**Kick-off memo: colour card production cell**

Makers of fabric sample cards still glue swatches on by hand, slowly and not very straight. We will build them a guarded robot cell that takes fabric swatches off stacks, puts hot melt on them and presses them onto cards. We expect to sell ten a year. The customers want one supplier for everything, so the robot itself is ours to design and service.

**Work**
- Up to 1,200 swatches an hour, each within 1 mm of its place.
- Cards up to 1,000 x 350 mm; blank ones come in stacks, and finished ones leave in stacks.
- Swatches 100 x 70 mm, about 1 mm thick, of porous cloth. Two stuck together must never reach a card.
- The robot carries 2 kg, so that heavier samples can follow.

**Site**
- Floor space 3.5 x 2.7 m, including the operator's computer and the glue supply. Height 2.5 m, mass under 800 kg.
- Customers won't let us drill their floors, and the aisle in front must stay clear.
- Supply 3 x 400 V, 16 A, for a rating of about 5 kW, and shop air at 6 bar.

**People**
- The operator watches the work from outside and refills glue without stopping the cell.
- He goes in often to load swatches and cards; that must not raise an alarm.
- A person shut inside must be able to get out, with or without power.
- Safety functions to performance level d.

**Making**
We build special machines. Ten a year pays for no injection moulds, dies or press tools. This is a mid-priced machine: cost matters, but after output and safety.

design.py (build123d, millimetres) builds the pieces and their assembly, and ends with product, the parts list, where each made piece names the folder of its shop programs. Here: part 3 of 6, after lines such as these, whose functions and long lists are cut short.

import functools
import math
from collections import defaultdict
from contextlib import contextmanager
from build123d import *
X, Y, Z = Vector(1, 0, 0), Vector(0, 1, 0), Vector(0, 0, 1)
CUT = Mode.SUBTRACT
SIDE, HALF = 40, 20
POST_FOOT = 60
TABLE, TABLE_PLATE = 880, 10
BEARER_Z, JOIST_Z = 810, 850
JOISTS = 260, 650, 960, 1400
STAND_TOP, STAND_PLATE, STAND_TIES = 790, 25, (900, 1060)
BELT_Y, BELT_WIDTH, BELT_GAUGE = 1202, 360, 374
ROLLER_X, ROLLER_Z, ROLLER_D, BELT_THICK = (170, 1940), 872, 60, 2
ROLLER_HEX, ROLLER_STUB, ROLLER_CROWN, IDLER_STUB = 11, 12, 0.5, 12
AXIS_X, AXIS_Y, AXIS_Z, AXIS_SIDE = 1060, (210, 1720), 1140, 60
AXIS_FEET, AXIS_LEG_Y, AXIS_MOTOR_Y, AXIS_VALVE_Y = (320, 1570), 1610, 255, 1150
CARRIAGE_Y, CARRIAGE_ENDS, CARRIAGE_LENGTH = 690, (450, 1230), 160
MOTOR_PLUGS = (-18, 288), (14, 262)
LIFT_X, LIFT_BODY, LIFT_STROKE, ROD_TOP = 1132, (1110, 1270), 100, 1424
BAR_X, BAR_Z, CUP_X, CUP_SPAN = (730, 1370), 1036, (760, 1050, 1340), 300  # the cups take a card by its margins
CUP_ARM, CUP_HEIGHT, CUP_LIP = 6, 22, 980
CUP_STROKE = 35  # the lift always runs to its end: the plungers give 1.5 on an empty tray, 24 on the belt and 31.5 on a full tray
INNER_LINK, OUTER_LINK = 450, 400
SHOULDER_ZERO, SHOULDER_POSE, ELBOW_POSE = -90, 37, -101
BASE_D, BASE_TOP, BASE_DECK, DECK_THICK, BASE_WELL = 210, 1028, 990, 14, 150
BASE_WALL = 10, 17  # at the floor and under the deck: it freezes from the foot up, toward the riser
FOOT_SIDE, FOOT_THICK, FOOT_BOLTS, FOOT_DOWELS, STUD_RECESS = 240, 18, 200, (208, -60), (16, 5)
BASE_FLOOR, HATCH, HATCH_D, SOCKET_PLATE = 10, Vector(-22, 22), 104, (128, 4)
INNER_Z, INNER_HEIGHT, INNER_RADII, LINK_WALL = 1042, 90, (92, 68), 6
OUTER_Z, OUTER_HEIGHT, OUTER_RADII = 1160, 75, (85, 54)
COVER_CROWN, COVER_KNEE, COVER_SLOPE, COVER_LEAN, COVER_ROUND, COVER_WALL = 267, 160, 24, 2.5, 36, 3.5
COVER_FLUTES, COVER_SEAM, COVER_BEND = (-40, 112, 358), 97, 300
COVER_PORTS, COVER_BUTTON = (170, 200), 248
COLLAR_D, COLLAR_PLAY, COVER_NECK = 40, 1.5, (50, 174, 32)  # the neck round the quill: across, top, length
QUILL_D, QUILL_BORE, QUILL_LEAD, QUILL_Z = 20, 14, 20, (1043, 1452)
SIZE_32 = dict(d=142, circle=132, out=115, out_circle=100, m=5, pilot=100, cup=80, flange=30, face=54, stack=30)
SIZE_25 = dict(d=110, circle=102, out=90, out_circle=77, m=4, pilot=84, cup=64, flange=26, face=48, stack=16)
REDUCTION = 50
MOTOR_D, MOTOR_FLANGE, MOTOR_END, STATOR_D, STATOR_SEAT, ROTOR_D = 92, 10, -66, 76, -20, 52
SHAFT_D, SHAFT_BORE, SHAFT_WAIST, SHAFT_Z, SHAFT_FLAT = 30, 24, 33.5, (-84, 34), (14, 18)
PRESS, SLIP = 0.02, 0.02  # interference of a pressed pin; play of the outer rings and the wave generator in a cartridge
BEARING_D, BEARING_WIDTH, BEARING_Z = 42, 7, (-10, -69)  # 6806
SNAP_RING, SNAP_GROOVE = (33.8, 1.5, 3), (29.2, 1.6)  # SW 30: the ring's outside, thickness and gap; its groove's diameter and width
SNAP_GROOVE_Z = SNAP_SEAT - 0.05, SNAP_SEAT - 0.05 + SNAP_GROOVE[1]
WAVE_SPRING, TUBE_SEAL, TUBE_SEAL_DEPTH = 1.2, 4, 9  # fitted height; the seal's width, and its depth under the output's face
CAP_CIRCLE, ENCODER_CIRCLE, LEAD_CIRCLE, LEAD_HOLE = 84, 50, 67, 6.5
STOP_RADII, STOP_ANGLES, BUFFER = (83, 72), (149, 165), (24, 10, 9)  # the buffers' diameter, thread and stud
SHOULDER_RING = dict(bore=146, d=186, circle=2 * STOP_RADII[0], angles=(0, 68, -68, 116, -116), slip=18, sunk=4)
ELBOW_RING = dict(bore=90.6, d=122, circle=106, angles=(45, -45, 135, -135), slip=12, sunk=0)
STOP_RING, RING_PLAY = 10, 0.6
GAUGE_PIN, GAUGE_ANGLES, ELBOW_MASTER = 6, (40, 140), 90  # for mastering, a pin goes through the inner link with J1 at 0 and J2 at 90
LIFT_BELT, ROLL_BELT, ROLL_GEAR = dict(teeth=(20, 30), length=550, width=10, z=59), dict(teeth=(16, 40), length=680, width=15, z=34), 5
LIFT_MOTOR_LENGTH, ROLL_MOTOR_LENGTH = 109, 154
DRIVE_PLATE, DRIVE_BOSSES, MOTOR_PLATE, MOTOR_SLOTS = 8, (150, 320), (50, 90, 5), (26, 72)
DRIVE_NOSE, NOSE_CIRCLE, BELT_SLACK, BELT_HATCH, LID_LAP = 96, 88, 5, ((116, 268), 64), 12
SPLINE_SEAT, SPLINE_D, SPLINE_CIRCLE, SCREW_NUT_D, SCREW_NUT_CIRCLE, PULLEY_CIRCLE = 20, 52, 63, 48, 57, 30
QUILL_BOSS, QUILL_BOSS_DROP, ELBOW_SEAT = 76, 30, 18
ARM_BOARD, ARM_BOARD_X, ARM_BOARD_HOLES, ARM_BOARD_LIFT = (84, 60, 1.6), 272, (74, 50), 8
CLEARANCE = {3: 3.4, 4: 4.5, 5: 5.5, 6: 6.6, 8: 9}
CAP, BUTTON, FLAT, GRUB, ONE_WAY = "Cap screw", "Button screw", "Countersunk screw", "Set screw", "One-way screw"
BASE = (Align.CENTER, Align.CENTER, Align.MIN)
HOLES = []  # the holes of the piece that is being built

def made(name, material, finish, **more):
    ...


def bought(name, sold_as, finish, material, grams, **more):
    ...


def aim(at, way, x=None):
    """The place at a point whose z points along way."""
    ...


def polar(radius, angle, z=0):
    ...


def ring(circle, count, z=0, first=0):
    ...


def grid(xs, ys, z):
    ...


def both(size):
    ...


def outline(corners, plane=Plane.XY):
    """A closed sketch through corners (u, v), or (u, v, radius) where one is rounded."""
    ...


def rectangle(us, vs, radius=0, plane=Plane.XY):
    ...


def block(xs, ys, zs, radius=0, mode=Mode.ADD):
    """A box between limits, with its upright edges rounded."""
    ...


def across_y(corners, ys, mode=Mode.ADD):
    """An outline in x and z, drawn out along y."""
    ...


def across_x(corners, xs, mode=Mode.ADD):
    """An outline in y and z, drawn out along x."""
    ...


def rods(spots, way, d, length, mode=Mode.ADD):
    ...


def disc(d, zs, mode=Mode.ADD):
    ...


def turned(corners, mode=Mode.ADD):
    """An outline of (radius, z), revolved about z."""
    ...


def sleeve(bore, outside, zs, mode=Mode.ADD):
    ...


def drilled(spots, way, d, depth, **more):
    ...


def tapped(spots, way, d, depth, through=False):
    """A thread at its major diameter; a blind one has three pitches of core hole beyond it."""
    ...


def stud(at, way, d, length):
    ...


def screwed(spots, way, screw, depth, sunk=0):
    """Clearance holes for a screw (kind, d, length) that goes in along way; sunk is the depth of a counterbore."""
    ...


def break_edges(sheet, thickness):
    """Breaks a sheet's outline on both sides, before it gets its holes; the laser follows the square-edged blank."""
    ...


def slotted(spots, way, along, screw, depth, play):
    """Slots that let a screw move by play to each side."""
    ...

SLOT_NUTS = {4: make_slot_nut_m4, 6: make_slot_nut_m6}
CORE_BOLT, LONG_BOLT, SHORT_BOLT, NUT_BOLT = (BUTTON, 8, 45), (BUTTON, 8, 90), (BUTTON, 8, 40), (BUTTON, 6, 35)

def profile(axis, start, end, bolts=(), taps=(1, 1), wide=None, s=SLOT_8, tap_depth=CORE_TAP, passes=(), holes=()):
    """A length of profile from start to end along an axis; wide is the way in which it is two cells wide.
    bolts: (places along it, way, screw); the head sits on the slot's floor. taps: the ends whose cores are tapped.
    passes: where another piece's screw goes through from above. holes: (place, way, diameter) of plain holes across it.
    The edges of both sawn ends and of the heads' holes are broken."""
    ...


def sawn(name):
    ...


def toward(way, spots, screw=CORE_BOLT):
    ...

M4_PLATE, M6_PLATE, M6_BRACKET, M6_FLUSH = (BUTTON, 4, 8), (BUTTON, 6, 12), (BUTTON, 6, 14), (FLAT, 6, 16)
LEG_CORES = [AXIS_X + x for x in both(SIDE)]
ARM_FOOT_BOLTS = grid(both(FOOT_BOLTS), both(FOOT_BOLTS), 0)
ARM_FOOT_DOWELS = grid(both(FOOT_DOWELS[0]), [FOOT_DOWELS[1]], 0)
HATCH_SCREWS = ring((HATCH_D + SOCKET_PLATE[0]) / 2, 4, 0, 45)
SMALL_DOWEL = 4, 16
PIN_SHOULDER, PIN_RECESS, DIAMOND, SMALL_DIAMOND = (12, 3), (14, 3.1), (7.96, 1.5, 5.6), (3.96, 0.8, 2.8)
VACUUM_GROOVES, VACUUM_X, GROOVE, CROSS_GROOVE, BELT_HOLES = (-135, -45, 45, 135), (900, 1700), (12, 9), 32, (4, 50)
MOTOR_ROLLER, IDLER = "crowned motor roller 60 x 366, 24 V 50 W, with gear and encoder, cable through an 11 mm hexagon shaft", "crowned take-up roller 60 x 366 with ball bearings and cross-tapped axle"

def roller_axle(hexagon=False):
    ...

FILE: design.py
def roller_tube():
    r, end = ROLLER_D / 2, BELT_GAUGE / 2 - 4
    with BuildPart() as tube:
        turned([(7.05, -end), (r - ROLLER_CROWN, -end), (r, -end / 2), (r, end / 2), (r - ROLLER_CROWN, end), (7.05, end)])
        disc(40.2, both(BELT_GAUGE - 47.8), CUT)
    return tube.part


@bought("Motor roller stator", MOTOR_ROLLER, "steel", "steel", 1300)
def make_motor_roller_stator():
    return roller_axle(hexagon=True)


@bought("Motor roller tube", MOTOR_ROLLER, "zinc steel", "steel", 900)
def make_motor_roller_tube():
    return roller_tube()


@bought("Idler axle", IDLER, "steel", "steel", 450)
def make_idler_axle():
    return roller_axle()


@bought("Idler tube", IDLER, "zinc steel", "steel", 850)
def make_idler_tube():
    return roller_tube()


@bought("Card belt", "endless perforated PU conveyor belt 360 x 3735", "#7fd6bb plastic", "rubber", 3000)
def make_card_belt():
    with BuildPart() as belt:
        with BuildSketch(Plane.XZ), Locations((sum(ROLLER_X) / 2, ROLLER_Z)):
            SlotCenterToCenter(ROLLER_X[1] - ROLLER_X[0], ROLLER_D + 2 * BELT_THICK)
            SlotCenterToCenter(ROLLER_X[1] - ROLLER_X[0], ROLLER_D, mode=CUT)
        extrude(amount=BELT_WIDTH / 2, both=True)
        rods(grid(range(ROLLER_X[0] + 35, ROLLER_X[1], BELT_HOLES[1]), VACUUM_GROOVES, ROLLER_Z - ROLLER_D), Z, BELT_HOLES[0], 2 * ROLLER_D, CUT)
    return belt.part


# ======== Card handler ========

AXIS_UNIT = "toothed belt axis 60 x 60, stroke 780, AT5 belt, with 400 W servo motor, 5:1 gearhead and absolute encoder"
LIFT_UNIT = "guided pneumatic cylinder, bore 20, stroke 100, 5 bar, hollow rod, dampers, reed switches and check valve"
AXIS_FOOT, AXIS_TOP, AXIS_FACE = AXIS_Z - AXIS_SIDE / 2, AXIS_Z + AXIS_SIDE / 2, AXIS_X + AXIS_SIDE / 2
CARRIAGE_FACE, LIFT_PLATE, AXIS_SEAT = AXIS_FACE + 14, 10, 10
AXIS_SCREWS = [grid([AXIS_X + x for x in both(30)], [y], 0) for y in AXIS_FEET]
CARRIAGE_SCREWS = [Vector(CARRIAGE_FACE, y, AXIS_Z + z) for y in both(112) for z in both(36)]
LIFT_SCREWS = [Vector(CARRIAGE_FACE + LIFT_PLATE, y, z) for y in both(34) for z in (LIFT_BODY[0] + 12, LIFT_BODY[1] - 12)]
YOKE_Z, YOKE_BOLTS, GUIDE_RODS = (BAR_Z + HALF, BAR_Z + HALF + 12), [LIFT_X + x for x in both(44)], grid([LIFT_X], both(60), 0)
VALVE_SCREWS = grid([AXIS_X], [AXIS_VALVE_Y + y for y in both(100)], AXIS_TOP)


@sawn("Handler leg")
def make_handler_leg():
    return profile(Z, TABLE, AXIS_FOOT - AXIS_SEAT, wide=X)


@sawn("Rear handler leg")
def make_rear_handler_leg():
    return profile(Z, POST_FOOT, AXIS_FOOT - AXIS_SEAT, toward(-Y, [BEARER_Z]))


@sawn("Handler bearer")
def make_handler_bearer():
    """It ties the rear leg to the table's joists, so that the axis stands on one frame."""
    return profile(Y, JOISTS[1] - SIDE, AXIS_LEG_Y - HALF, toward(Z, JOISTS[1:3], NUT_BOLT), taps=(0, 1))


@made("Axis seat", "aluminium 6061-T6", "anodised aluminium")
def make_axis_seat():
    with BuildPart() as seat:
        block((AXIS_X - SIDE, AXIS_X + SIDE), (JOISTS[0] - HALF, AXIS_FEET[0] + HALF), (-AXIS_SEAT, 0), 4)
        screwed(grid(LEG_CORES, JOISTS[:1], 0), -Z, (FLAT, 8, 25), AXIS_SEAT)
        screwed([at - Z * AXIS_SEAT for at in AXIS_SCREWS[0]], Z, (CAP, 6, 20), AXIS_SEAT)
    return seat.part


@made("Axis bracket", "aluminium 6061-T6", "anodised aluminium")
def make_axis_bracket():
    with BuildPart() as seat:
        block([AXIS_X + x for x in both(AXIS_SIDE)], (AXIS_FEET[1] - HALF, AXIS_LEG_Y + HALF), (-AXIS_SEAT, 0), 4)
        screwed([(AXIS_X, AXIS_LEG_Y, 0)], -Z, (FLAT, 8, 25), AXIS_SEAT)
        screwed([at - Z * AXIS_SEAT for at in AXIS_SCREWS[1]], Z, (CAP, 6, 20), AXIS_SEAT)
    return seat.part


def axis_tee(ys, play, mode=Mode.ADD):
    """The carriage's runner, or with play its track."""
    half = [(AXIS_FACE + 1, 8 + play), (AXIS_FACE - 6 + play, 8 + play), (AXIS_FACE - 6 + play, 18 + play), (AXIS_FACE - 20 - play, 18 + play)]
    across_y([(x, AXIS_Z + z) for x, z in half] + [(x, AXIS_Z - z) for x, z in half[::-1]], ys, mode)


@bought("Transfer axis", AXIS_UNIT, "#8f9db0 paint", "aluminium", 7800)
def make_transfer_axis():
    xs = [AXIS_X + x for x in both(AXIS_SIDE)]
    with BuildPart() as axis:
        across_y([(x, z, 3) for x, z in ((xs[0], AXIS_FOOT), (xs[1], AXIS_FOOT), (xs[1], AXIS_TOP), (xs[0], AXIS_TOP))], AXIS_Y)
        for ys in ((AXIS_Y[0], AXIS_Y[0] + 90), (AXIS_Y[1] - 60, AXIS_Y[1])):
            block((xs[0] - 6, xs[1] + 6), ys, (AXIS_FOOT, AXIS_TOP + 2), 4)
        axis_tee((CARRIAGE_ENDS[0] - CARRIAGE_LENGTH / 2, CARRIAGE_ENDS[1] + CARRIAGE_LENGTH / 2), 0.05, CUT)
        tapped([at + Z * AXIS_FOOT for at in AXIS_SCREWS[0] + AXIS_SCREWS[1]], Z, 6, 11)
        tapped(VALVE_SCREWS, -Z, 4, 8)
    return axis.part


@bought("Transfer motor", AXIS_UNIT, "#1d2026 paint", "aluminium", 2600)
def make_transfer_motor():
    with BuildPart() as motor:
        block(both(66), both(66), (0, 14), 6)
        disc(58, (14, 44))
        block(both(64), both(64), (44, 56), 6)
        block(both(60), both(60), (56, 190), 8)
        disc(54, (190, 225))
        for x, top in MOTOR_PLUGS:
            rods([(x, -38, 180)], Z, 26, top - 180)
    return motor.part


@bought("Transfer carriage", AXIS_UNIT, "aluminium", "aluminium", 700)
def make_transfer_carriage():
    with BuildPart() as carriage:
        axis_tee(both(CARRIAGE_LENGTH), 0)
        block((AXIS_FACE + 0.5, CARRIAGE_FACE), both(CARRIAGE_LENGTH), (AXIS_FOOT, AXIS_TOP), 2)
        tapped(CARRIAGE_SCREWS, -X, 6, 13.5, through=True)
    return carriage.part


@bought("Handler valve", "5/2 valve with sensor box, 24 V", "#5d666e plastic", "aluminium", 260)
def make_handler_valve():
    with BuildPart() as valve:
        block(both(36), both(120), (0, 4), 3)
        block(both(36), both(80), (4, 52), 3)
        rods(grid([0], (-24, 0, 24), 52), Z, 13, 26)
        screwed([at - Vector(AXIS_X, AXIS_VALVE_Y, AXIS_TOP - 4) for at in VALVE_SCREWS], -Z, (BUTTON, 4, 10), 4)
    return valve.part


@made("Lift plate", "aluminium 6061-T6", "anodised aluminium")
def make_lift_plate():
    face = X * LIFT_PLATE
    with BuildPart() as plate:
        across_x([(-70, 1090, 6), (70, 1090, 6), (70, 1296, 6), (-70, 1296, 6)], (CARRIAGE_FACE, CARRIAGE_FACE + LIFT_PLATE))
        screwed([at + face for at in CARRIAGE_SCREWS], -X, (FLAT, 6, 20), LIFT_PLATE)
        tapped(LIFT_SCREWS, -X, 4, LIFT_PLATE, through=True)
    return plate.part


PISTON = LIFT_BODY[1] - 40, LIFT_BODY[1] - 20


@bought("Lift cylinder", LIFT_UNIT, "anodised aluminium", "aluminium", 950)
def make_lift_cylinder():
    back = CARRIAGE_FACE + LIFT_PLATE
    depth = 2 * (LIFT_X - back)
    with BuildPart() as body:
        block((back, back + depth), both(84), LIFT_BODY, 3)
        rods([at + Z * LIFT_BODY[0] for at in GUIDE_RODS], Z, 12.1, LIFT_BODY[1] - LIFT_BODY[0], CUT)
        rods([(LIFT_X, 0, LIFT_BODY[0])], Z, 10.1, LIFT_BODY[1] - LIFT_BODY[0], CUT)
        rods([(LIFT_X, 0, PISTON[0] - LIFT_STROKE)], Z, 20, PISTON[1] - PISTON[0] + LIFT_STROKE, CUT)
        screwed([at + X * depth for at in LIFT_SCREWS], -X, (CAP, 4, 45), depth)
    return body.part


@bought("Lift rods", LIFT_UNIT, "chrome", "steel", 620)
def make_lift_rods():
    with BuildPart() as yoke:
        block((LIFT_X - 32, LIFT_X + 32), both(84), YOKE_Z, 4)
        rods([at + Z * YOKE_Z[1] for at in GUIDE_RODS], Z, 12, LIFT_BODY[1] - YOKE_Z[1])
        rods([(LIFT_X, 0, YOKE_Z[1])], Z, 10, ROD_TOP - YOKE_Z[1])
        rods([(LIFT_X, 0, PISTON[0])], Z, 19.9, PISTON[1] - PISTON[0])
        tapped(grid(YOKE_BOLTS, [0], YOKE_Z[0]), Z, 8, YOKE_Z[1] - YOKE_Z[0], through=True)
    return yoke.part


@sawn("Suction bar")
def make_suction_bar():
    return profile(X, *BAR_X, toward(Z, YOKE_BOLTS, SHORT_BOLT), taps=(0, 0))


@made("Cup arm", "aluminium 5052-H32", "anodised aluminium")
def make_cup_arm():
    with BuildPart() as arm:
        block(both(30), both(CUP_SPAN + 30), (0, CUP_ARM), 10)
        break_edges(arm, CUP_ARM)
        screwed([Z * CUP_ARM], -Z, M6_BRACKET, CUP_ARM)
        # The inner holes are for narrower cards, down to 130
        tapped([at for span in range(100, CUP_SPAN + 1, 50) for at in grid([0], both(span), CUP_ARM)], -Z, 16, CUP_ARM, through=True)
    return arm.part


PLUNGER_UNIT = f"spring plunger for a suction cup, M16, stroke {CUP_STROKE}, with inner spring 2 to 8 N and hose port"
CUPS, CUP_SEAT = grid(CUP_X, both(CUP_SPAN), 0), CUP_LIP + CUP_HEIGHT
PLUNGER_SEAT, PLUNGER_HEAD = BAR_Z + HALF + CUP_ARM, (CUP_SEAT + CUP_STROKE + 8, CUP_SEAT + CUP_STROKE + 14)


@bought("Plunger sleeve", PLUNGER_UNIT, "nickel", "brass", 45)
def make_plunger_sleeve():
    foot, top = PLUNGER_HEAD[0] - 3, PLUNGER_HEAD[1] + CUP_STROKE
    with BuildPart() as part:
        with BuildSketch(Plane.XY.offset(PLUNGER_SEAT)):
            RegularPolygon(9.5, 6, major_radius=False)
        extrude(amount=top + 3 - PLUNGER_SEAT)
        stud(Z * PLUNGER_SEAT, -Z, 16, PLUNGER_SEAT - foot)
        disc(10.1, (foot, top), CUT)
        disc(13.1, (PLUNGER_HEAD[0], top), CUT)
    return part.part


@bought("Plunger rod", PLUNGER_UNIT, "stainless steel", "stainless steel", 22)
def make_plunger_rod():
    with BuildPart() as rod:
        disc(10, (CUP_SEAT, PLUNGER_HEAD[0]))
        disc(13, PLUNGER_HEAD)
        disc(3, (CUP_SEAT, PLUNGER_HEAD[1]), CUT)
        tapped([Z * CUP_SEAT], Z, 6, 16)
    return rod.part


@bought("Card suction cup", "suction cup 30 mm, NBR, M6", "black rubber", "rubber NBR", 12)
def make_card_suction_cup():
    d, height, thread, length = 30, CUP_HEIGHT, 6, 14
    with BuildPart() as cup:
        turned([(1.5, 0), (thread, 0), (thread, 7 - height), (d / 2, 1.5 - height), (d / 2, -height), (d / 2 - 2, -height), (1.5, 4 - height)])
        stud((0, 0, 0), Z, thread, length)
        rods([(0, 0, 0)], Z, 3, length, CUT)
    return cup.part


# ======== Joint cartridges: z = 0 is the seat in the casting, and z points to the output ========

REDUCER_32, REDUCER_25 = (f"strain wave reducer size {n}, ratio {REDUCTION}, hollow, with crossed-roller output bearing and seal" for n in (32, 25))

SERVO_750, SERVO_400 = (f"frameless servo motor 76 mm, {w} W, 230 V, with thermistor" for w in (750, 400))
BEARING_UNIT, ENCODER_UNIT = "deep groove ball bearing 6806-2RS 30x42x7", "hollow-shaft safety encoder, absolute, 20 bit, multi-turn, two channels, SIL 2 and PL d, ring with a driving flat"
RECESS, CAP_FACE, TUBE_D, TUBE_FLANGE, OUTPUT_BORE = MOTOR_FLANGE - 3.5, MOTOR_END - 6, 22, 40, 34
ENCODER_RING_Z = CAP_FACE - 10, CAP_FACE - 3.5


def motor_housing(s):
    seat, tight, r, front = (BEARING_D + SLIP) / 2, (BEARING_D - PRESS) / 2, STATOR_D / 2, BEARING_Z[0]
    with BuildPart() as housing:
        turned([(s["pilot"] / 2 + 0.5, MOTOR_FLANGE), (s["d"] / 2, MOTOR_FLANGE), (s["d"] / 2, 0), (MOTOR_D / 2 - 0.02, 0), (MOTOR_D / 2 - 0.02, MOTOR_END + 1), (MOTOR_D / 2 - 1, MOTOR_END),
                (r + 0.5, MOTOR_END), (r, MOTOR_END + 0.5), (r, STATOR_SEAT), (r - 1.5, STATOR_SEAT), (r - 1.5, front), (seat + 0.5, front), (seat, front + 0.5),
                (seat, front + BEARING_WIDTH), (seat - 2, front + BEARING_WIDTH), (seat - 2, RECESS - 7), (tight, RECESS - 7), (tight, RECESS - 0.5), (tight + 0.5, RECESS),
                (s["pilot"] / 2, RECESS), (s["pilot"] / 2, MOTOR_FLANGE - 0.5)])
        drilled(ring(s["circle"], 12, MOTOR_FLANGE), -Z, CLEARANCE[s["m"]], MOTOR_FLANGE, through=True)
        tapped(ring(CAP_CIRCLE, 4, MOTOR_END, 45), Z, 4, 8)
    return housing.part


@made("Shoulder motor housing", "aluminium 6061-T6", "anodised aluminium")
def make_shoulder_motor_housing():
    return motor_housing(SIZE_32)


@made("Elbow motor housing", "aluminium 6061-T6", "anodised aluminium")
def make_elbow_motor_housing():
    return motor_housing(SIZE_25)


@made("Motor end cap", "aluminium 6061-T6", "anodised aluminium")
def make_motor_end_cap():
    """The rear bearing floats in it, on a wave spring."""
    seat, r, top, floor = (BEARING_D + SLIP) / 2, STATOR_D / 2 - 0.02, BEARING_Z[1] + BEARING_WIDTH, BEARING_Z[1] - WAVE_SPRING
    with BuildPart() as cap:
        turned([(seat - 2, CAP_FACE), (MOTOR_D / 2 - 0.5, CAP_FACE), (MOTOR_D / 2 - 0.5, MOTOR_END), (r, MOTOR_END), (r, top - 0.5), (r - 0.5, top), (seat + 0.5, top), (seat, top - 0.5), (seat, floor), (seat - 2, floor)])
        screwed(ring(CAP_CIRCLE, 4, CAP_FACE, 45), Z, (CAP, 4, 12), MOTOR_END - CAP_FACE)
        tapped(ring(ENCODER_CIRCLE, 2, CAP_FACE, 90), Z, 3, top - CAP_FACE, through=True)
        drilled(ring(LEAD_CIRCLE, 1, CAP_FACE), Z, LEAD_HOLE, top - CAP_FACE, through=True)
    return cap.part


@made("Rotor shaft", "steel C45", "steel")
def make_rotor_shaft():
    r, (tail, nose), waist = SHAFT_D / 2, SHAFT_Z, (BEARING_Z[1] + BEARING_WIDTH, BEARING_Z[0])
    with BuildPart() as shaft:
        turned([(SHAFT_BORE / 2, tail), (r - 0.5, tail), (r, tail + 0.5), (r, waist[0]), (SHAFT_WAIST / 2, waist[0]), (SHAFT_WAIST / 2, waist[1]), (r, waist[1]), (r, nose - 0.5), (r - 0.5, nose), (SHAFT_BORE / 2, nose)])
        sleeve(SNAP_GROOVE[0], SHAFT_WAIST, SNAP_GROOVE_Z, CUT)
        for zs in ((SHAFT_FLAT[1], nose), (tail, ENCODER_RING_Z[1])):  # for the wave generator and the encoder's ring
            block((SHAFT_FLAT[0], r), both(SHAFT_D), zs, mode=CUT)
    return shaft.part


def cable_tube(s):
    """Its flange is bonded into the output, and the wave generator's seal runs on a track that is hardened and plunge-ground."""
    face, tail, r, flange = s["face"], SHAFT_Z[0] - 6, TUBE_D / 2, TUBE_FLANGE / 2 - SLIP
    with BuildPart() as tube:
        turned([(r - 1.5, tail + 0.5), (r - 1, tail), (r - 0.5, tail), (r, tail + 0.5), (r, face - 3), (flange, face - 3), (flange, face), (r, face), (r - 1.5, face - 1.5)])
    return tube.part


@made("Shoulder cable tube", "stainless steel 420", "stainless steel")
def make_shoulder_cable_tube():
    return cable_tube(SIZE_32)


@made("Elbow cable tube", "stainless steel 420", "stainless steel")
def make_elbow_cable_tube():
    return cable_tube(SIZE_25)


def flexspline(s):
    """The hat, with the outer ring of the crossed-roller bearing."""
    cup, race, foot, middle = s["cup"] / 2, s["out"] / 2 + 0.05, MOTOR_FLANGE, (MOTOR_FLANGE + s["flange"]) / 2
    with BuildPart() as hat:
        turned([(cup - 1, foot - 2), (s["pilot"] / 2 - 0.02, foot - 2), (s["pilot"] / 2 - 0.02, foot), (s["d"] / 2, foot), (s["d"] / 2, s["flange"]), (race, s["flange"]),
                (race, middle + 2.55), (race + 2, middle + 2.55), (race + 2, middle - 2.55), (race, middle - 2.55), (race, foot + 1.5), (cup, foot + 1.5), (cup, s["face"] - 8), (cup - 1, s["face"] - 8)])
        screwed(ring(s["circle"], 12, s["flange"]), -Z, (CAP, s["m"], 40 if s["m"] == 5 else 35), s["flange"] - foot)
    return hat.part


def circular_spline(s):
    """The output, with the inner ring of the crossed-roller bearing."""
    cup, r, face, middle = s["cup"] / 2 + 0.2, s["out"] / 2, s["face"], (MOTOR_FLANGE + s["flange"]) / 2
    with BuildPart() as output:
        turned([(cup, MOTOR_FLANGE + 2), (r, MOTOR_FLANGE + 2), (r, middle - 2.5), (r + 2, middle - 2.5), (r + 2, middle + 2.5), (r, middle + 2.5), (r, face - 0.5), (r - 0.5, face),
                (TUBE_FLANGE / 2, face), (TUBE_FLANGE / 2, face - 3), (OUTPUT_BORE / 2, face - 3), (OUTPUT_BORE / 2, face - 6), (cup, face - 6)])
        tapped(ring(s["out_circle"], 8, face, 22.5), -Z, s["m"], 10)
        drilled(ring(s["out_circle"], 1, face), -Z, SMALL_DOWEL[0], SMALL_DOWEL[1] / 2 + 1)
    return output.part


def wave_generator(s):
    """It slides onto the shaft's flat by hand and is bonded there, so that no force goes through the motor's bearings."""
    top, foot, bore, seal = s["face"] - TUBE_SEAL_DEPTH, SHAFT_FLAT[1], SHAFT_D / 2 + SLIP, (SHAFT_D - PRESS) / 2
    with BuildPart() as plug:
        turned([(bore, foot), (21, foot), (21, top - 9), (s["cup"] / 2 - 1.1, top - 9), (s["cup"] / 2 - 1.1, top), (seal, top), (seal, top - TUBE_SEAL), (seal - 1, top - TUBE_SEAL),
                (seal - 1, SHAFT_Z[1] + 0.2), (bore, SHAFT_Z[1] + 0.2)])
        block((SHAFT_FLAT[0] + SLIP, 16), both(12), (foot, SHAFT_Z[1] + 0.2))
    return plug.part


@bought("Shoulder flexspline", REDUCER_32, "blackened steel", "steel", 1300)
def make_shoulder_flexspline():
    return flexspline(SIZE_32)


@bought("Shoulder circular spline", REDUCER_32, "steel", "steel", 1500)
def make_shoulder_circular_spline():
    return circular_spline(SIZE_32)


@bought("Shoulder wave generator", REDUCER_32, "steel", "steel", 350)
def make_shoulder_wave_generator():
    return wave_generator(SIZE_32)


@bought("Elbow flexspline", REDUCER_25, "blackened steel", "steel", 560)
def make_elbow_flexspline():
    return flexspline(SIZE_25)


@bought("Elbow circular spline", REDUCER_25, "blackened steel", "steel", 720)
def make_elbow_circular_spline():
    return circular_spline(SIZE_25)


@bought("Elbow wave generator", REDUCER_25, "steel", "steel", 200)
def make_elbow_wave_generator():
    return wave_generator(SIZE_25)


def stator(s):
    with BuildPart() as part:
        sleeve(ROTOR_D + 1, STATOR_D, (STATOR_SEAT - s["stack"], STATOR_SEAT))
        sleeve(ROTOR_D + 3, STATOR_D - 5, (STATOR_SEAT - s["stack"] - 8, STATOR_SEAT + 8))
    return part.part


def rotor(s):
    with BuildPart() as part:
        sleeve(SHAFT_WAIST + 0.04, ROTOR_D, (STATOR_SEAT - s["stack"], STATOR_SEAT))
    return part.part


@bought("Shoulder stator", SERVO_750, "copper", "steel", 700)
def make_shoulder_stator():
    return stator(SIZE_32)


@bought("Shoulder rotor", SERVO_750, "nickel", "steel", 280)
def make_shoulder_rotor():
    return rotor(SIZE_32)


@bought("Elbow stator", SERVO_400, "copper", "steel", 440)
def make_elbow_stator():
    return stator(SIZE_25)


@bought("Elbow rotor", SERVO_400, "nickel", "steel", 150)
def make_elbow_rotor():
    return rotor(SIZE_25)


@bought("Bearing inner ring", BEARING_UNIT, "steel", "steel", 10)
def make_bearing_inner_ring():
    with BuildPart() as race:
        sleeve(SHAFT_D, 34, (0, BEARING_WIDTH))
        sleeve(SHAFT_D, 36, (2, BEARING_WIDTH - 2))
    return race.part


@bought("Bearing outer ring", BEARING_UNIT, "steel", "steel", 16)
def make_bearing_outer_ring():
    with BuildPart() as race:
        sleeve(34.1, BEARING_D, (0, BEARING_WIDTH))
        disc(36.1, (1.95, BEARING_WIDTH - 1.95), CUT)
    return race.part


@bought("Lip seal", "radial shaft seal 30x42x7, FKM", "black rubber", "rubber FKM", 9)
def make_lip_seal():
    r = SHAFT_D / 2
    with BuildPart() as seal:
        turned([(r + 1, 0), (BEARING_D / 2, 0), (BEARING_D / 2, 7), (BEARING_D / 2 - 1.5, 7), (BEARING_D / 2 - 1.5, 1.5), (r + 2.2, 1.5), (r + 1.8, 5.5), (r, 5.5), (r, 4.5)])
    return seal.part


@bought("Tube seal", "radial shaft seal 22x30x4, FKM", "black rubber", "rubber FKM", 3)
def make_tube_seal():
    r, outside = TUBE_D / 2, SHAFT_D / 2
    with BuildPart() as seal:
        turned([(r + 0.8, 0), (outside, 0), (outside, TUBE_SEAL), (outside - 1, TUBE_SEAL), (outside - 1, 1), (r + 1.8, 1), (r + 1.4, 3.4), (r, 3.4), (r, 2.6)])
    return seal.part


@bought("Wave spring", f"bearing preload wave washer 38 x 41.5, free height 3, 50 N at {WAVE_SPRING}", "blackened steel", "spring steel", 1)
def make_wave_spring():
    with BuildPart() as washer:
        sleeve(38, 41.5, (-WAVE_SPRING, 0))
    return washer.part


@bought("Snap ring", "snap ring SW 30 for shafts, without lugs", "blackened steel", "spring steel", 2.6, flexible=True)
def make_snap_ring():
    """It holds the rotor shaft in the front bearing when the wave generator thrusts toward the motor."""
    outside, thickness, gap = SNAP_RING
    with BuildPart() as clip:
        sleeve(SNAP_GROOVE[0], outside, (0, thickness))
        block((0, outside), both(gap), (0, thickness), mode=CUT)
    return clip.part


def o_ring(s):
    with BuildPart() as seal:
        Torus(s["pilot"] / 2 - 1, 1)
    return seal.part


@bought("Shoulder O-ring", "ORING 96x2", "black rubber", "rubber NBR", 1.2)
def make_shoulder_o_ring():
    return o_ring(SIZE_32)


@bought("Elbow O-ring", "ORING 80x2", "black rubber", "rubber NBR", 1)
def make_elbow_o_ring():
    return o_ring(SIZE_25)


@bought("Encoder head", ENCODER_UNIT, "#1c5c34 plastic", "FR4", 20)
def make_encoder_head():
    with BuildPart() as head:
        sleeve(34, 59, (CAP_FACE - 3, CAP_FACE))
        block((-29, -23), both(12), (CAP_FACE - 8, CAP_FACE - 3))
        screwed(ring(ENCODER_CIRCLE, 2, CAP_FACE - 3, 90), Z, (CAP, 3, 10), 3)
    return head.part


@bought("Encoder ring", ENCODER_UNIT, "blackened steel", "steel", 25)
def make_encoder_ring():
    """The shaft's flat drives it and the flat's end sets its gap; the glue only keeps it on."""
    with BuildPart() as part:
        sleeve(SHAFT_D + 2 * SLIP, 42, ENCODER_RING_Z)
        block((SHAFT_FLAT[0] + SLIP, 16), both(12), ENCODER_RING_Z)
    return part.part


def stop_buffer(height):
    d, thread, length = BUFFER
    with BuildPart() as buffer:
        turned([(0, 0), (d / 2, 0), (d / 2, height, 2), (0, height)])
        stud((0, 0, 0), -Z, thread, length)
    return buffer.part


@bought("Shoulder buffer", "stop buffer 24 x 12, urethane on a steel core, M10 class 10.9", "black rubber", "steel", 26)
def make_shoulder_buffer():
    return stop_buffer(12)


@bought("Elbow buffer", "stop buffer 24 x 16, urethane on a steel core, M10 class 10.9", "black rubber", "steel", 32)
def make_elbow_buffer():
    return stop_buffer(16)


def ring_screws(s, z=0, turn=0):
    return [polar(s["circle"] / 2, turn + angle, z) for angle in s["angles"]]


def buffer_seats(joint):
    return [polar(STOP_RADII[joint], side * STOP_ANGLES[joint], STOP_RING) for side in (1, -1)]


def stop_ring(s, joint, screw):
    """A ring's bore, its buffers' threads and its slots; x points to the middle of the joint's range."""
    disc(s["bore"], (0, STOP_RING), CUT)
    tapped(buffer_seats(joint), -Z, BUFFER[1], STOP_RING, through=True)
    for width, depth in [(CLEARANCE[screw[1]], STOP_RING)] + [(2 * screw[1], s["sunk"])] * bool(s["sunk"]):
        with BuildSketch(Plane.XY.offset(STOP_RING)) as slots:
            for angle in s["angles"]:
                SlotArc(Edge.make_circle(s["circle"] / 2, start_angle=angle - s["slip"], end_angle=angle + s["slip"]), width)
        extrude(slots.sketch, depth, dir=-Z, mode=CUT)
    HOLES.extend({"at": at, "along": -Z, "screw": screw} for at in ring_screws(s, STOP_RING - s["sunk"]))


@made("Shoulder stop ring", "structural steel S355", "blackened steel")
def make_shoulder_stop_ring():
    """It lies flush in the base's top, and its screws are drawn to 7 kN. The gauge pin passes it only while it hasn't slipped."""
    with BuildPart() as part:
        disc(SHOULDER_RING["d"], (0, STOP_RING))
        stop_ring(SHOULDER_RING, 0, (CAP, 6, 20))
        drilled([polar(STOP_RADII[0], GAUGE_ANGLES[0], STOP_RING)], -Z, GAUGE_PIN + 1, STOP_RING, through=True)
    return part.part


@made("Elbow stop ring", "structural steel S355", "blackened steel")
def make_elbow_stop_ring():
    """It lies on the inner link round the reducer's output, with the buffers on its ear, and its screws are drawn to 5 kN."""
    seat = buffer_seats(1)[0]
    with BuildPart() as part:
        disc(ELBOW_RING["d"], (0, STOP_RING))
        block((seat.X - BUFFER[0] / 2 - 1, 0), both(2 * seat.Y + BUFFER[0] + 2), (0, STOP_RING), BUFFER[0] / 2)
        stop_ring(ELBOW_RING, 1, (BUTTON, 5, 20))
    return part.part


# ======== Castings of the arm. Each has a function for its skin, so that the pattern can add stock ========

ARM_PAINT, COVER_PAINT = "#d3d7d8 paint", "#a9b5ba paint"
DRAFT = math.tan(math.radians(1.5))
STOP_SCREW = CAP, 10, 16
RING_SEAT = BASE_TOP - STOP_RING


def base_skin(stock=0):
    foot, top, r = STAND_TOP + FOOT_THICK, BASE_TOP + stock, BASE_D / 2
    with BuildPart() as skin:
        loft([rectangle(both(FOOT_SIDE + 2 * lean), both(FOOT_SIDE + 2 * lean), 20 + lean, Plane.XY.offset(z)) for z, lean in ((STAND_TOP - stock, (FOOT_THICK + stock) * DRAFT), (foot, 0))], ruled=True)
        turned([(0, foot - 1), (r + 11, foot - 1), (r + 11, foot), (r + 4, foot, 5), (r, BASE_TOP, 8), (r - 9, BASE_TOP), *([(r - 9.2, top)] if stock else []), (0, top)])
    return skin.part


def base_room():
    r, floor, ceiling = BASE_D / 2, STAND_TOP + BASE_FLOOR, BASE_DECK - DECK_THICK
    with BuildPart() as room:
        turned([(0, floor), (r + 4 - BASE_WALL[0], floor, 8), (r + 1 - BASE_WALL[1], ceiling, 14), (0, ceiling)])
    return room.part


@made("Arm base", "aluminium A356", ARM_PAINT)
def make_arm_base():
    with BuildPart() as base:
        add(base_skin())
        add(base_room(), mode=CUT)
        disc(BASE_WELL, (BASE_DECK, BASE_TOP), CUT)
        turned([(0, BASE_DECK), (MOTOR_D / 2 + 0.5, BASE_DECK), (MOTOR_D / 2, BASE_DECK - 0.5), (MOTOR_D / 2, BASE_DECK - DECK_THICK), (0, BASE_DECK - DECK_THICK)], CUT)
        tapped(ring(SIZE_32["circle"], 12, BASE_DECK), -Z, SIZE_32["m"], DECK_THICK, through=True)
        disc(SHOULDER_RING["d"] + RING_PLAY, (RING_SEAT, BASE_TOP), CUT)
        tapped(ring_screws(SHOULDER_RING, RING_SEAT, SHOULDER_ZERO), -Z, 6, 16)
        drilled([polar(STOP_RADII[0], SHOULDER_ZERO + GAUGE_ANGLES[0], RING_SEAT)], -Z, GAUGE_PIN, 14, ream=True)
        rods([HATCH + Z * STAND_TOP], Z, HATCH_D, BASE_FLOOR, CUT)
        tapped([HATCH + at + Z * STAND_TOP for at in HATCH_SCREWS], Z, 4, BASE_FLOOR, through=True)
        screwed([at + Z * (STAND_TOP + FOOT_THICK) for at in ARM_FOOT_BOLTS], -Z, (CAP, 8, 35), FOOT_THICK)
        drilled([at + Z * STAND_TOP for at in ARM_FOOT_BOLTS], Z, *STUD_RECESS)  # for the heads of the studs that hold it while its foot is faced
        with Locations(*[at + Z * (STAND_TOP + STUD_RECESS[1]) for at in ARM_FOOT_BOLTS]):
            Cone(STUD_RECESS[0] / 2, 0, STUD_RECESS[0] / 2 / math.tan(math.radians(118 / 2)), align=BASE, mode=CUT)
        drilled([at + Z * STAND_TOP for at in ARM_FOOT_DOWELS], Z, 8.04, 11, ream=True)
        rods([ARM_FOOT_DOWELS[1] + Z * STAND_TOP], Z, *PIN_RECESS, CUT)
    return base.part


def link_plan(xs, radii, z, inset=0):
    """Two rounds on the x axis and their common tangents."""
    (a, b), (r, s) = xs, [radius - inset for radius in radii]
    angle = math.degrees(math.acos((r - s) / (b - a)))
    near, far = [[X * x + polar(radius, side * angle) for side in (1, -1)] for x, radius in ((a, r), (b, s))]
    with BuildSketch(Plane.XY.offset(z)) as plan:
        with BuildLine():
            ThreePointArc(near[0], (a - r, 0), near[1])
            Line(near[1], far[1])
            ThreePointArc(far[1], (b + s, 0), far[0])
            Line(far[0], near[0])
        make_face()
    return plan.sketch


def level_edges(part, z):
    return [e for e in part.edges() if all(abs(e.position_at(t).Z - z) < 0.001 for t in (0, 0.5, 1))]


def inner_link_body(inset, radius):
    """The skin, or with an inset the room; both lean in from the parting."""
    plan, middle = functools.partial(link_plan, (0, INNER_LINK), INNER_RADII), INNER_HEIGHT / 2
    with BuildPart() as body:
        for z in (inset, INNER_HEIGHT - inset):
            extrude(plan(middle, inset), abs(z - middle), dir=Z * (z - middle), taper=1.5)
        fillet(level_edges(body, inset) + level_edges(body, INNER_HEIGHT - inset), radius)
    return body.part


HUB_THICK, MOUTH_RIM, CAP_SHEET, CAP_SEAT = 14, 9, 2, 11
HUB_MOUTHS, LINK_BORE, LINK_PILOT = (116, 90), 26, (0.04, 2)  # the pilot's play and depth
CABLE_CLAMP_X, CABLE_CLAMP_SCREWS = 34, grid([0], both(34), 0)
LINK_EARTH = Vector(-CABLE_CLAMP_X, 0, HUB_THICK)
ELBOW_RING_SCREWS = [X * INNER_LINK + at for at in ring_screws(ELBOW_RING, INNER_HEIGHT)]
HUBS = ((0, SIZE_32, Z, 0), (INNER_LINK, SIZE_25, -Z, INNER_HEIGHT))  # x, reducer, way into the link, face
CLOCKING_PINS = [Vector(x + s["out_circle"] / 2, 0, face) + way * LINK_PILOT[1] for x, s, way, face in HUBS]


def inner_link_room(stock=0):
    skin = inner_link_body(LINK_WALL, 5)
    with BuildPart() as room:
        add(skin)
        for (x, s, way, face), mouth, stops, boss in zip(HUBS, HUB_MOUTHS, ([X * STOP_RADII[0]], ELBOW_RING_SCREWS), (14, 6)):
            for centre, radius, depth, side in ((Vector(x, 0, face), s["out"] / 2 + 4, HUB_THICK, way), (Vector(x, 0, INNER_HEIGHT - face), mouth / 2 + 13, MOUTH_RIM, -way),
                                                *((Vector(at.X, at.Y, face), boss, HUB_THICK, way) for at in stops)):
                with Locations(aim(centre + side * (LINK_WALL - 1), side)):
                    Cone(radius + depth - LINK_WALL + 1, radius, depth - LINK_WALL + 1, align=BASE, mode=CUT)
            if stock:
                rods([Vector(x, 0, face) + way * HUB_THICK], way, mouth - 3, stock, CUT)
    return room.part


@made("Inner link", "aluminium A356", ARM_PAINT)
def make_inner_link():
    """Its origin is on the shoulder's axis, in its underside; x points to the elbow."""
    skin, room = inner_link_body(0, 10), inner_link_room()
    with BuildPart() as link:
        add(skin)
        add(room, mode=CUT)
        for (x, s, way, face), mouth, gauge, pin in zip(HUBS, HUB_MOUTHS, map(polar, STOP_RADII, GAUGE_ANGLES), CLOCKING_PINS):
            hub, lid = Vector(x, 0, face), Vector(x, 0, INNER_HEIGHT - face)
            rods([hub], way, s["out"] + LINK_PILOT[0], LINK_PILOT[1], CUT)
            rods([hub], way, LINK_BORE, HUB_THICK, CUT)
            rods([lid], -way, mouth, MOUTH_RIM, CUT)
            rods([lid], -way, mouth + 2 * CAP_SEAT + 1, CAP_SHEET, CUT)
            screwed([hub + way * HUB_THICK + at for at in ring(s["out_circle"], 8, 0, 22.5)], -way, (CAP, s["m"], 20), HUB_THICK - LINK_PILOT[1])
            tapped([lid - way * CAP_SHEET + at for at in ring(mouth + CAP_SEAT, 4, 0, 45)], -way, 4, MOUTH_RIM - CAP_SHEET, through=True)
            drilled([pin], way, SMALL_DOWEL[0], HUB_THICK - LINK_PILOT[1], through=True, ream=True)
            drilled([hub + gauge], way, GAUGE_PIN, LINK_WALL, through=True, ream=True)
            drilled([lid + gauge], -way, GAUGE_PIN + 1, LINK_WALL, through=True)
        tapped([X * STOP_RADII[0]], Z, STOP_SCREW[1], HUB_THICK, through=True)
        tapped([at + Vector(CABLE_CLAMP_X, 0, HUB_THICK) for at in CABLE_CLAMP_SCREWS], -Z, 4, 8)
        tapped([LINK_EARTH], -Z, 6, HUB_THICK - LINK_PILOT[1], through=True)
        tapped(ELBOW_RING_SCREWS, -Z, 5, HUB_THICK, through=True)
    return link.part


@bought("Cable clamp", "strain relief cable clamp for a bundle of 16, with foot", "black plastic", "PA6", 10)
def make_cable_clamp():
    rise = INNER_HEIGHT / 2 - HUB_THICK
    with BuildPart() as clamp:
        block(both(10), both(44), (0, 5), 2)
        across_x([(-12, 5), (12, 5), (12, rise + 12, 10), (-12, rise + 12, 10)], both(10))
        rods([(-5, 0, rise)], X, 17, 10, CUT)
        screwed([at + Z * 5 for at in CABLE_CLAMP_SCREWS], -Z, (CAP, 4, 10), 5)
    return clamp.part


def link_cap(mouth):
    with BuildPart() as cap:
        disc(mouth + 2 * CAP_SEAT, (-CAP_SHEET, 0))
        screwed(ring(mouth + CAP_SEAT, 4, 0, 45), -Z, M4_PLATE, CAP_SHEET)
    return cap.part


@made("Shoulder cap", "aluminium 5052-H32", ARM_PAINT)
def make_shoulder_cap():
    return link_cap(HUB_MOUTHS[0])


@made("Elbow cap", "aluminium 5052-H32", ARM_PAINT)
def make_elbow_cap():
    return link_cap(HUB_MOUTHS[1])


outer_plan = functools.partial(link_plan, (0, OUTER_LINK), OUTER_RADII)
QUILL = X * OUTER_LINK
ELBOW_DECK, OUTER_FLOOR, QUILL_POCKET = ELBOW_SEAT + 12, 7, (60, -15)
USER_HOLES = grid((92, 335), both(56), 0)  # for a camera or a valve
NOSE_SCREWS, NOSE_DOWELS = ([QUILL + polar(NOSE_CIRCLE / 2, angle, OUTER_HEIGHT) for angle in angles] for angles in ([0], (90, -90)))
LID_SCREWS = grid((BELT_HATCH[0][0] - LID_LAP / 2, BELT_HATCH[0][1] + LID_LAP / 2), both(BELT_HATCH[1] + LID_LAP), 0)


def beside_wall(x, inset, z):
    """The two points at x that lie so far inside the outer link's rim."""
    lean = (OUTER_RADII[0] - OUTER_RADII[1]) / OUTER_LINK
    r = OUTER_RADII[0] - inset
    y = math.sqrt(r ** 2 - x ** 2) if x < 0 else (r - lean * x) / math.sqrt(1 - lean ** 2)
    return grid([x], (y, -y), z)


COVER_SCREWS = [at for x in COVER_FLUTES for at in beside_wall(x, 9, OUTER_HEIGHT)]
DRIVE_SCREWS = [at for x in DRIVE_BOSSES for at in beside_wall(x, 14, OUTER_HEIGHT)]


def cast_boss(at, way, radius, height, draft=DRAFT, mode=Mode.ADD):
    """It stands on at, with a fillet at its root; radius is its head's."""
    root = radius + height * draft
    revolve(aim(at, way) * outline([(0, -1), (root + 3.2, -1), (root + 3.2, 0), (root, 0, 3), (radius, height), (0, height)], Plane.XZ), Axis(at, way), mode=mode)


def outer_link_room(stock=0):
    """The room in the tray, round its bosses."""
    rim = OUTER_HEIGHT + stock
    with BuildPart() as room:
        extrude(outer_plan(rim, LINK_WALL - stock * DRAFT), rim - OUTER_FLOOR, dir=-Z, taper=1.5)
        fillet(level_edges(room, OUTER_FLOOR), 4)
        cast_boss(Z * OUTER_FLOOR, Z, 60, ELBOW_DECK - OUTER_FLOOR, mode=CUT)
        cast_boss(QUILL + Z * OUTER_FLOOR, Z, QUILL_BOSS / 2 - stock * DRAFT, SPLINE_SEAT + stock - OUTER_FLOOR, mode=CUT)
        for centres, radius, top in (([X * STOP_RADII[1]], 11, 14), (COVER_SCREWS, 6.5, rim), (DRIVE_SCREWS, 9, rim), (NOSE_SCREWS + NOSE_DOWELS, 5.5, rim)):
            with Locations(*[(at.X, at.Y, 0) for at in centres]):
                Cone(radius + (top - stock * (top > ELBOW_DECK)) * DRAFT, radius - stock * DRAFT * (top > ELBOW_DECK), top, align=BASE, mode=CUT)
    return room.part


def outer_link_skin(stock=0):
    rim = OUTER_HEIGHT + stock
    with BuildPart() as skin:
        extrude(outer_plan(rim, -stock * DRAFT), rim, dir=-Z, taper=1.5)
        fillet(level_edges(skin, 0), 6)
        cast_boss(QUILL, -Z, QUILL_BOSS / 2 - 2, QUILL_BOSS_DROP, 5 * DRAFT)
    return skin.part


@made("Outer link", "aluminium A356", COVER_PAINT)
def make_outer_link():
    """Its origin is on the elbow's axis, in its underside; x points to the quill."""
    skin, room = outer_link_skin(), outer_link_room()
    with BuildPart() as link:
        add(skin)
        add(room, mode=CUT)
        disc(SIZE_25["d"] + 2, (0, ELBOW_SEAT), CUT)
        disc(MOTOR_D, (ELBOW_SEAT, ELBOW_DECK), CUT)
        tapped(ring(SIZE_25["circle"], 12, ELBOW_SEAT), Z, SIZE_25["m"], ELBOW_DECK - ELBOW_SEAT, through=True)
        rods([QUILL + Z * SPLINE_SEAT], -Z, SPLINE_D + 0.03, SPLINE_SEAT + QUILL_BOSS_DROP, CUT)
        rods([QUILL + Z * QUILL_POCKET[1]], -Z, QUILL_POCKET[0], QUILL_BOSS_DROP, CUT)
        rods([QUILL + Z * SPLINE_SEAT], Z, QUILL_BOSS + 2, OUTER_HEIGHT, CUT)
        block(BELT_HATCH[0], both(BELT_HATCH[1]), (0, OUTER_FLOOR), 12, CUT)
        tapped([QUILL + at for at in ring(SPLINE_CIRCLE, 4, SPLINE_SEAT, 45)], -Z, 4, 10)
        tapped([X * STOP_RADII[1]], Z, STOP_SCREW[1], 14, through=True)
        tapped(USER_HOLES + LID_SCREWS, Z, 4, OUTER_FLOOR, through=True)
        tapped(COVER_SCREWS + NOSE_SCREWS, -Z, 4, 10)
        tapped(DRIVE_SCREWS, -Z, 6, 14)
        drilled(NOSE_DOWELS, -Z, SMALL_DOWEL[0], SMALL_DOWEL[1] / 2, ream=True)
        drilled([polar(STOP_RADII[1], GAUGE_ANGLES[1] - ELBOW_MASTER)], Z, GAUGE_PIN, OUTER_FLOOR, through=True, ream=True)
    return link.part


@made("Belt lid", "aluminium 5052-H32", "#3a3f47 paint")
def make_belt_lid():
    """Behind it a hand reaches both motors' pulleys, to lay the belts on and to gauge their tension."""
    (start, end), width = BELT_HATCH
    with BuildPart() as lid:
        block((start - LID_LAP, end + LID_LAP), both(width + 2 * LID_LAP), (-CAP_SHEET, 0), 6)
        screwed([at - Z * CAP_SHEET for at in LID_SCREWS], Z, M4_PLATE, CAP_SHEET)
    return lid.part


# ---- Cover


def cover_height(x):
    slope = math.radians(COVER_SLOPE)
    past_crown = x - COVER_KNEE + COVER_BEND * math.tan(slope / 2)
    if past_crown < COVER_BEND * math.sin(slope):
        return COVER_CROWN - COVER_BEND + math.sqrt(COVER_BEND ** 2 - max(past_crown, 0) ** 2)
    return COVER_CROWN - (x - COVER_KNEE) * math.tan(slope)


def cover_body(inset, foot):
    """The cover's skin, or with an inset the room under it."""
    slope, end = math.radians(COVER_SLOPE), OUTER_LINK + 80
    knee, crown = COVER_KNEE - inset * math.tan(slope / 2), COVER_CROWN - inset
    with BuildPart() as body:
        extrude(outer_plan(foot, 1.5 + inset), COVER_CROWN + 10 - foot, dir=Z, taper=COVER_LEAN)
        across_y([(-120, foot), (end, foot), (end, crown - (end - knee) * math.tan(slope)), (knee, crown, COVER_BEND - inset), (-120, crown)], both(200), Mode.INTERSECT)
        fillet([e for f in body.faces() if f.normal_at().Z > 0.5 for e in f.edges() if abs(e.position_at(0).Y + e.position_at(1).Y) > 1 or abs(e.position_at(0.5).X - e.position_at(0).X) > 1], COVER_ROUND - inset)
    return body.part


PORT_SEATS = [Vector(x, 0, round(cover_height(x)) + 6) for x in (*COVER_PORTS, COVER_BUTTON)]
PORT_WALL = 16
BULKHEAD_STUD = PORT_WALL + 8


@functools.cache
def cover_shell():
    skin, room = cover_body(0, OUTER_HEIGHT), cover_body(COVER_WALL, OUTER_HEIGHT - 1)
    with BuildPart() as hollow:
        add(room)
        rods([at - Z for at in COVER_SCREWS], Z, 20, COVER_CROWN, CUT)
    with BuildPart() as shell:
        add(skin)
        add(hollow.part, mode=CUT)
        rods([at + Z * 5 for at in COVER_SCREWS], Z, 11, COVER_CROWN, CUT)
        rods([at + Z * 5 + Y * math.copysign(4, at.Y) for at in COVER_SCREWS], Z, 13, COVER_CROWN, CUT)
        rods([QUILL + Z * COVER_NECK[1]], -Z, COVER_NECK[0], COVER_NECK[2])
        rods([QUILL + Z * 100], Z, COLLAR_D + 2 * COLLAR_PLAY, 100, CUT)
        rods(PORT_SEATS, -Z, 22, PORT_WALL)
        rods(PORT_SEATS, -Z, 12.2, PORT_WALL, CUT)
    return shell.part


def cover_half(xs):
    shell = cover_shell()
    with BuildPart() as half:  # two prints with a seam behind the flute
        add(shell)
        block(xs, both(200), (0, 300), mode=Mode.INTERSECT)
        screwed([at + Z * 5 for at in COVER_SCREWS if xs[0] < at.X < xs[1]], -Z, (CAP, 4, 12), 5)
    return half.part


@made("Front cover", "PA12", COVER_PAINT)
def make_front_cover():
    return cover_half((COVER_SEAM, 500))


@made("Rear cover", "PA12", COVER_PAINT)
def make_rear_cover():
    return cover_half((-120, COVER_SEAM - 0.3))


def bulkhead(corners):
    with BuildPart() as part:
        turned(corners)
        stud((0, 0, 0), -Z, 12, BULKHEAD_STUD)
    return part.part


@bought("Cover fitting", "bulkhead plug connector M12 for user lines", "#3a3d42 plastic", "brass", 22)
def make_cover_fitting():
    return bulkhead([(0, 0), (9, 0), (9, 6), (7, 6), (7, 26, 2), (0, 26)])


@bought("Release button", "lit push button M12, 24 V", "#c0504a plastic", "PC", 12)
def make_release_button():
    return bulkhead([(0, 0), (9, 0), (9, 6), (7.5, 6), (7.5, 16, 4), (0, 16)])


@bought("Reference switch", "inductive safety switch M12 with flange, two channels, PL d, 24 V", "nickel", "brass", 25)
def make_reference_switch():
    """It sits in the table's top. At each start the arm creeps over it with a corner of its pad, which proves the turn counts of J1 and J2."""
    return bulkhead([(0, 0), (9, 0), (9, 3, 1), (0, 3)])


@bought("Bulkhead nut", "ISO4035 M12", "zinc steel", "steel", 9)
def make_bulkhead_nut():
    with BuildPart() as nut:
        with BuildSketch():
            RegularPolygon(9, 6, major_radius=False)
        extrude(amount=6)
        rods([(0, 0, 0)], Z, 12, 6, CUT)
    return nut.part


# ======== Quill drives, in the outer link's frame ========

SCREW_UNIT = "ball screw spline 20 x 20, hollow, with rotary ball screw nut in an angular-contact ring"
SPLINE_UNIT = "rotary ball spline nut 20 in an angular-contact bearing ring"
LIFT_SERVO = "AC servo motor 100 W, 40 mm flange, with 0.32 N m holding brake 24 V and absolute encoder"
ROLL_SERVO = f"AC servo gearmotor 100 W, 40 mm flange, with {ROLL_GEAR}:1 planetary gearhead, 0.32 N m holding brake 24 V and absolute encoder"
DRIVE_TOP = OUTER_HEIGHT + DRIVE_PLATE
MOTOR_FACE, MOTOR_SCREWS = DRIVE_TOP + MOTOR_PLATE[2], ring(46, 2, 0, 45)
SPLINE_TOP, SCREW_NUT_FOOT, NUT_D = ROLL_BELT["z"] - 2, LIFT_BELT["z"] + LIFT_BELT["width"] + 3, 38
SPLINE_GROOVE, PLATE_EARTH = 1.5, Vector(348, 0, DRIVE_TOP)
BOARD_POSTS = grid(both(ARM_BOARD_HOLES[0]), both(ARM_BOARD_HOLES[1]), 0)


def tip_radius(teeth):
    return teeth * 5 / (2 * math.pi) - 0.57


def motor_x(belt):
    """Where the belt's length puts the motor."""
    small, large = belt["teeth"]
    span = (belt["length"] - 2.5 * (small + large)) / 2
    return OUTER_LINK - round(span - ((large - small) * 5 / math.pi) ** 2 / (8 * span), 1)


def slot_screws(belt):
    return grid([motor_x(belt) + x for x in both(MOTOR_SLOTS[0])], both(MOTOR_SLOTS[1]), DRIVE_TOP)


@made("Drive plate", "aluminium 6061-T6", "anodised aluminium")
def make_drive_plate():
    """Its nose rests on three bosses round the quill; two dowels there put the ball screw's seat on the spline's axis."""
    rear, front = DRIVE_SCREWS[0], DRIVE_SCREWS[2]
    half = [(98, 46, 6), (rear.X - 24, 46, 6), (rear.X - 10, rear.Y + 7, 6), (front.X + 10, front.Y + 7, 6), (front.X + 20, 36, 6), (OUTER_LINK, 36, 0)]
    with BuildPart() as plate:
        extrude(outline(half + [(x, -y, r) for x, y, r in half[::-1]], Plane.XY.offset(OUTER_HEIGHT)), DRIVE_PLATE, dir=Z)
        rods([QUILL + Z * OUTER_HEIGHT], Z, DRIVE_NOSE, DRIVE_PLATE)
        block((motor_x(ROLL_BELT) - 23, motor_x(LIFT_BELT) + 25), both(48), (OUTER_HEIGHT, DRIVE_TOP), 10, CUT)
        drilled([QUILL + Z * DRIVE_TOP], -Z, SCREW_NUT_D + 0.03, DRIVE_PLATE, through=True, ream=True)
        tapped([QUILL + at for at in ring(SCREW_NUT_CIRCLE, 4, DRIVE_TOP, 45)] + slot_screws(LIFT_BELT) + slot_screws(ROLL_BELT), -Z, 4, DRIVE_PLATE, through=True)
        tapped([at + Vector(ARM_BOARD_X, 0, DRIVE_TOP) for at in BOARD_POSTS], -Z, 3, DRIVE_PLATE, through=True)
        tapped([PLATE_EARTH], -Z, 6, DRIVE_PLATE, through=True)
        screwed([at + Z * DRIVE_PLATE for at in DRIVE_SCREWS], -Z, (CAP, 6, 20), DRIVE_PLATE)
        screwed([at + Z * DRIVE_PLATE for at in NOSE_SCREWS], -Z, (CAP, 4, 16), DRIVE_PLATE)
        drilled([at + Z * DRIVE_PLATE for at in NOSE_DOWELS], -Z, SMALL_DOWEL[0] + SLIP, DRIVE_PLATE, through=True, ream=True)
    return plate.part


@made("Motor plate", "mild steel S235", "zinc steel")
def make_motor_plate():
    """It is pushed forward to slacken the belt, drawn back with a spring gauge, and clamped."""
    length, width, thickness = MOTOR_PLATE
    with BuildPart() as plate:
        block(both(length), both(width), (DRIVE_TOP, MOTOR_FACE), 4)
        drilled([Z * MOTOR_FACE], -Z, 30.3, thickness, through=True)
        tapped([at + Z * MOTOR_FACE for at in MOTOR_SCREWS], -Z, 4, thickness, through=True)
        slotted(grid(both(MOTOR_SLOTS[0]), both(MOTOR_SLOTS[1]), MOTOR_FACE), -Z, X, (CAP, 4, 12), thickness, BELT_SLACK)
    return plate.part


def servo_case(length, nose):
    with BuildPart() as case:
        block(both(40), both(40), (MOTOR_FACE, MOTOR_FACE + length), 4)
        rods(ring(50, 4, MOTOR_FACE + 5, 45), Z, 13, length, CUT)
        disc(30, (MOTOR_FACE - nose, MOTOR_FACE))
        for z in (22, 52):
            block(both(16), (20, 29), (MOTOR_FACE + length - z, MOTOR_FACE + length - z + 16))
        disc(8.1, (MOTOR_FACE - nose, MOTOR_FACE + 10), CUT)
        disc(20.1, (MOTOR_FACE + 9.95, MOTOR_FACE + 50.05), CUT)
        screwed([at + Z * (MOTOR_FACE + 5) for at in MOTOR_SCREWS], -Z, (CAP, 4, 10), 5)
    return case.part


def servo_shaft(belt):
    with BuildPart() as shaft:
        disc(8, (belt["z"] - 2, MOTOR_FACE + 10))
        block((3.5, 4), both(8), (belt["z"] - 2, belt["z"] + belt["width"] + 9), mode=CUT)
        disc(20, (MOTOR_FACE + 10, MOTOR_FACE + 50))
    return shaft.part


@bought("Quill motor", LIFT_SERVO, "black paint", "aluminium", 560)
def make_quill_motor():
    return servo_case(LIFT_MOTOR_LENGTH, 2.5)

@bought("Quill motor shaft", LIFT_SERVO, "steel", "steel", 120)
def make_quill_motor_shaft():
    return servo_shaft(LIFT_BELT)


@bought("Roll motor", ROLL_SERVO, "black paint", "aluminium", 900)
def make_roll_motor():
    return servo_case(ROLL_MOTOR_LENGTH, 27)


@bought("Roll motor shaft", ROLL_SERVO, "steel", "steel", 130)
def make_roll_motor_shaft():
    return servo_shaft(ROLL_BELT)


def pulley_rim(belt, teeth, top, upper_flange=True):
    r, foot = tip_radius(teeth), belt["z"] - 2
    turned([(0, foot), (r + 2.5, foot), (r + 2.5, foot + 1.5), (r, foot + 1.5), (r, top), (0, top)])
    rods(ring(2 * r - 1.2, teeth, foot + 1.5), Z, 3, top - foot, CUT)
    if upper_flange:
        disc(2 * r + 5, (top - 1.5, top))


HUB_SCREW = Vector(8.5, 0, LIFT_BELT["z"] + LIFT_BELT["width"] + 5.5)


@bought("Quill motor pulley", "timing pulley HTD 5M, 20 teeth, 10 wide, bore 8", "aluminium", "aluminium", 30)
def make_quill_motor_pulley():
    top = LIFT_BELT["z"] + LIFT_BELT["width"] + 2
    with BuildPart() as pulley:
        pulley_rim(LIFT_BELT, LIFT_BELT["teeth"][0], top)
        disc(18, (top, top + 7))
        disc(8, (LIFT_BELT["z"] - 2, top + 7), CUT)
        tapped([HUB_SCREW + X * 0.5], -X, 4, 6, through=True)
    return pulley.part


@bought("Roll motor pulley", "timing pulley HTD 5M, 16 teeth, 15 wide, one flange, with keyless clamping bush, bore 8, 12 N m", "aluminium", "aluminium", 30)
def make_roll_motor_pulley():
    """It goes up into the slack belt through the hatch, and its nut is tightened from there."""
    foot, top = ROLL_BELT["z"] - 2, ROLL_BELT["z"] + ROLL_BELT["width"] + 4
    with BuildPart() as pulley:
        pulley_rim(ROLL_BELT, ROLL_BELT["teeth"][0], top, upper_flange=False)
        with BuildSketch(Plane.XY.offset(foot)):
            RegularPolygon(8, 6, major_radius=False)
        extrude(amount=-6)
        disc(8, (foot - 6, top), CUT)
    return pulley.part


def nut_pulley(belt, top, way, length):
    foot = belt["z"] - 2
    with BuildPart() as pulley:
        pulley_rim(belt, belt["teeth"][1], top)
        disc(QUILL_D + 1, (foot, top), CUT)
        screwed(ring(PULLEY_CIRCLE, 4, foot if way == Z else top, 45), way, (CAP, 3, length), top - foot, 5)
    return pulley.part


@bought("Screw nut pulley", "timing pulley HTD 5M, 30 teeth, 10 wide, flange type", "aluminium", "aluminium", 55)
def make_screw_nut_pulley():
    return nut_pulley(LIFT_BELT, SCREW_NUT_FOOT, Z, 16)


@bought("Spline nut pulley", "timing pulley HTD 5M, 40 teeth, 15 wide, flange type", "aluminium", "aluminium", 135)
def make_spline_nut_pulley():
    return nut_pulley(ROLL_BELT, ROLL_BELT["z"] + ROLL_BELT["width"] + 2, -Z, 20)


def toothed_belt(belt):
    plan = functools.partial(link_plan, (motor_x(belt), OUTER_LINK), [tip_radius(n) for n in belt["teeth"]], belt["z"])
    with BuildPart() as band:
        extrude(plan(-1.7), belt["width"], dir=Z)
        extrude(plan(), belt["width"], dir=Z, mode=CUT)
    return band.part


@bought("Quill belt", "toothed belt HTD 550-5M-10", "black rubber", "rubber CR", 20)
def make_quill_belt():
    return toothed_belt(LIFT_BELT)


@bought("Roll belt", "toothed belt HTD 680-5M-15", "black rubber", "rubber CR", 38)
def make_roll_belt():
    return toothed_belt(ROLL_BELT)


def nut_ring(d, zs, flange, circle):
    middle = sum(zs) / 2
    with BuildPart() as part:
        disc(d, zs)
        disc(circle + 9, (flange, flange + 6))
        disc(NUT_D + 0.1, zs, CUT)
        disc(NUT_D + 4.1, (middle - 10.05, middle + 10.05), CUT)
        screwed(ring(circle, 4, flange + 6, 45), -Z, (CAP, 4, 14), 6)
    return part.part
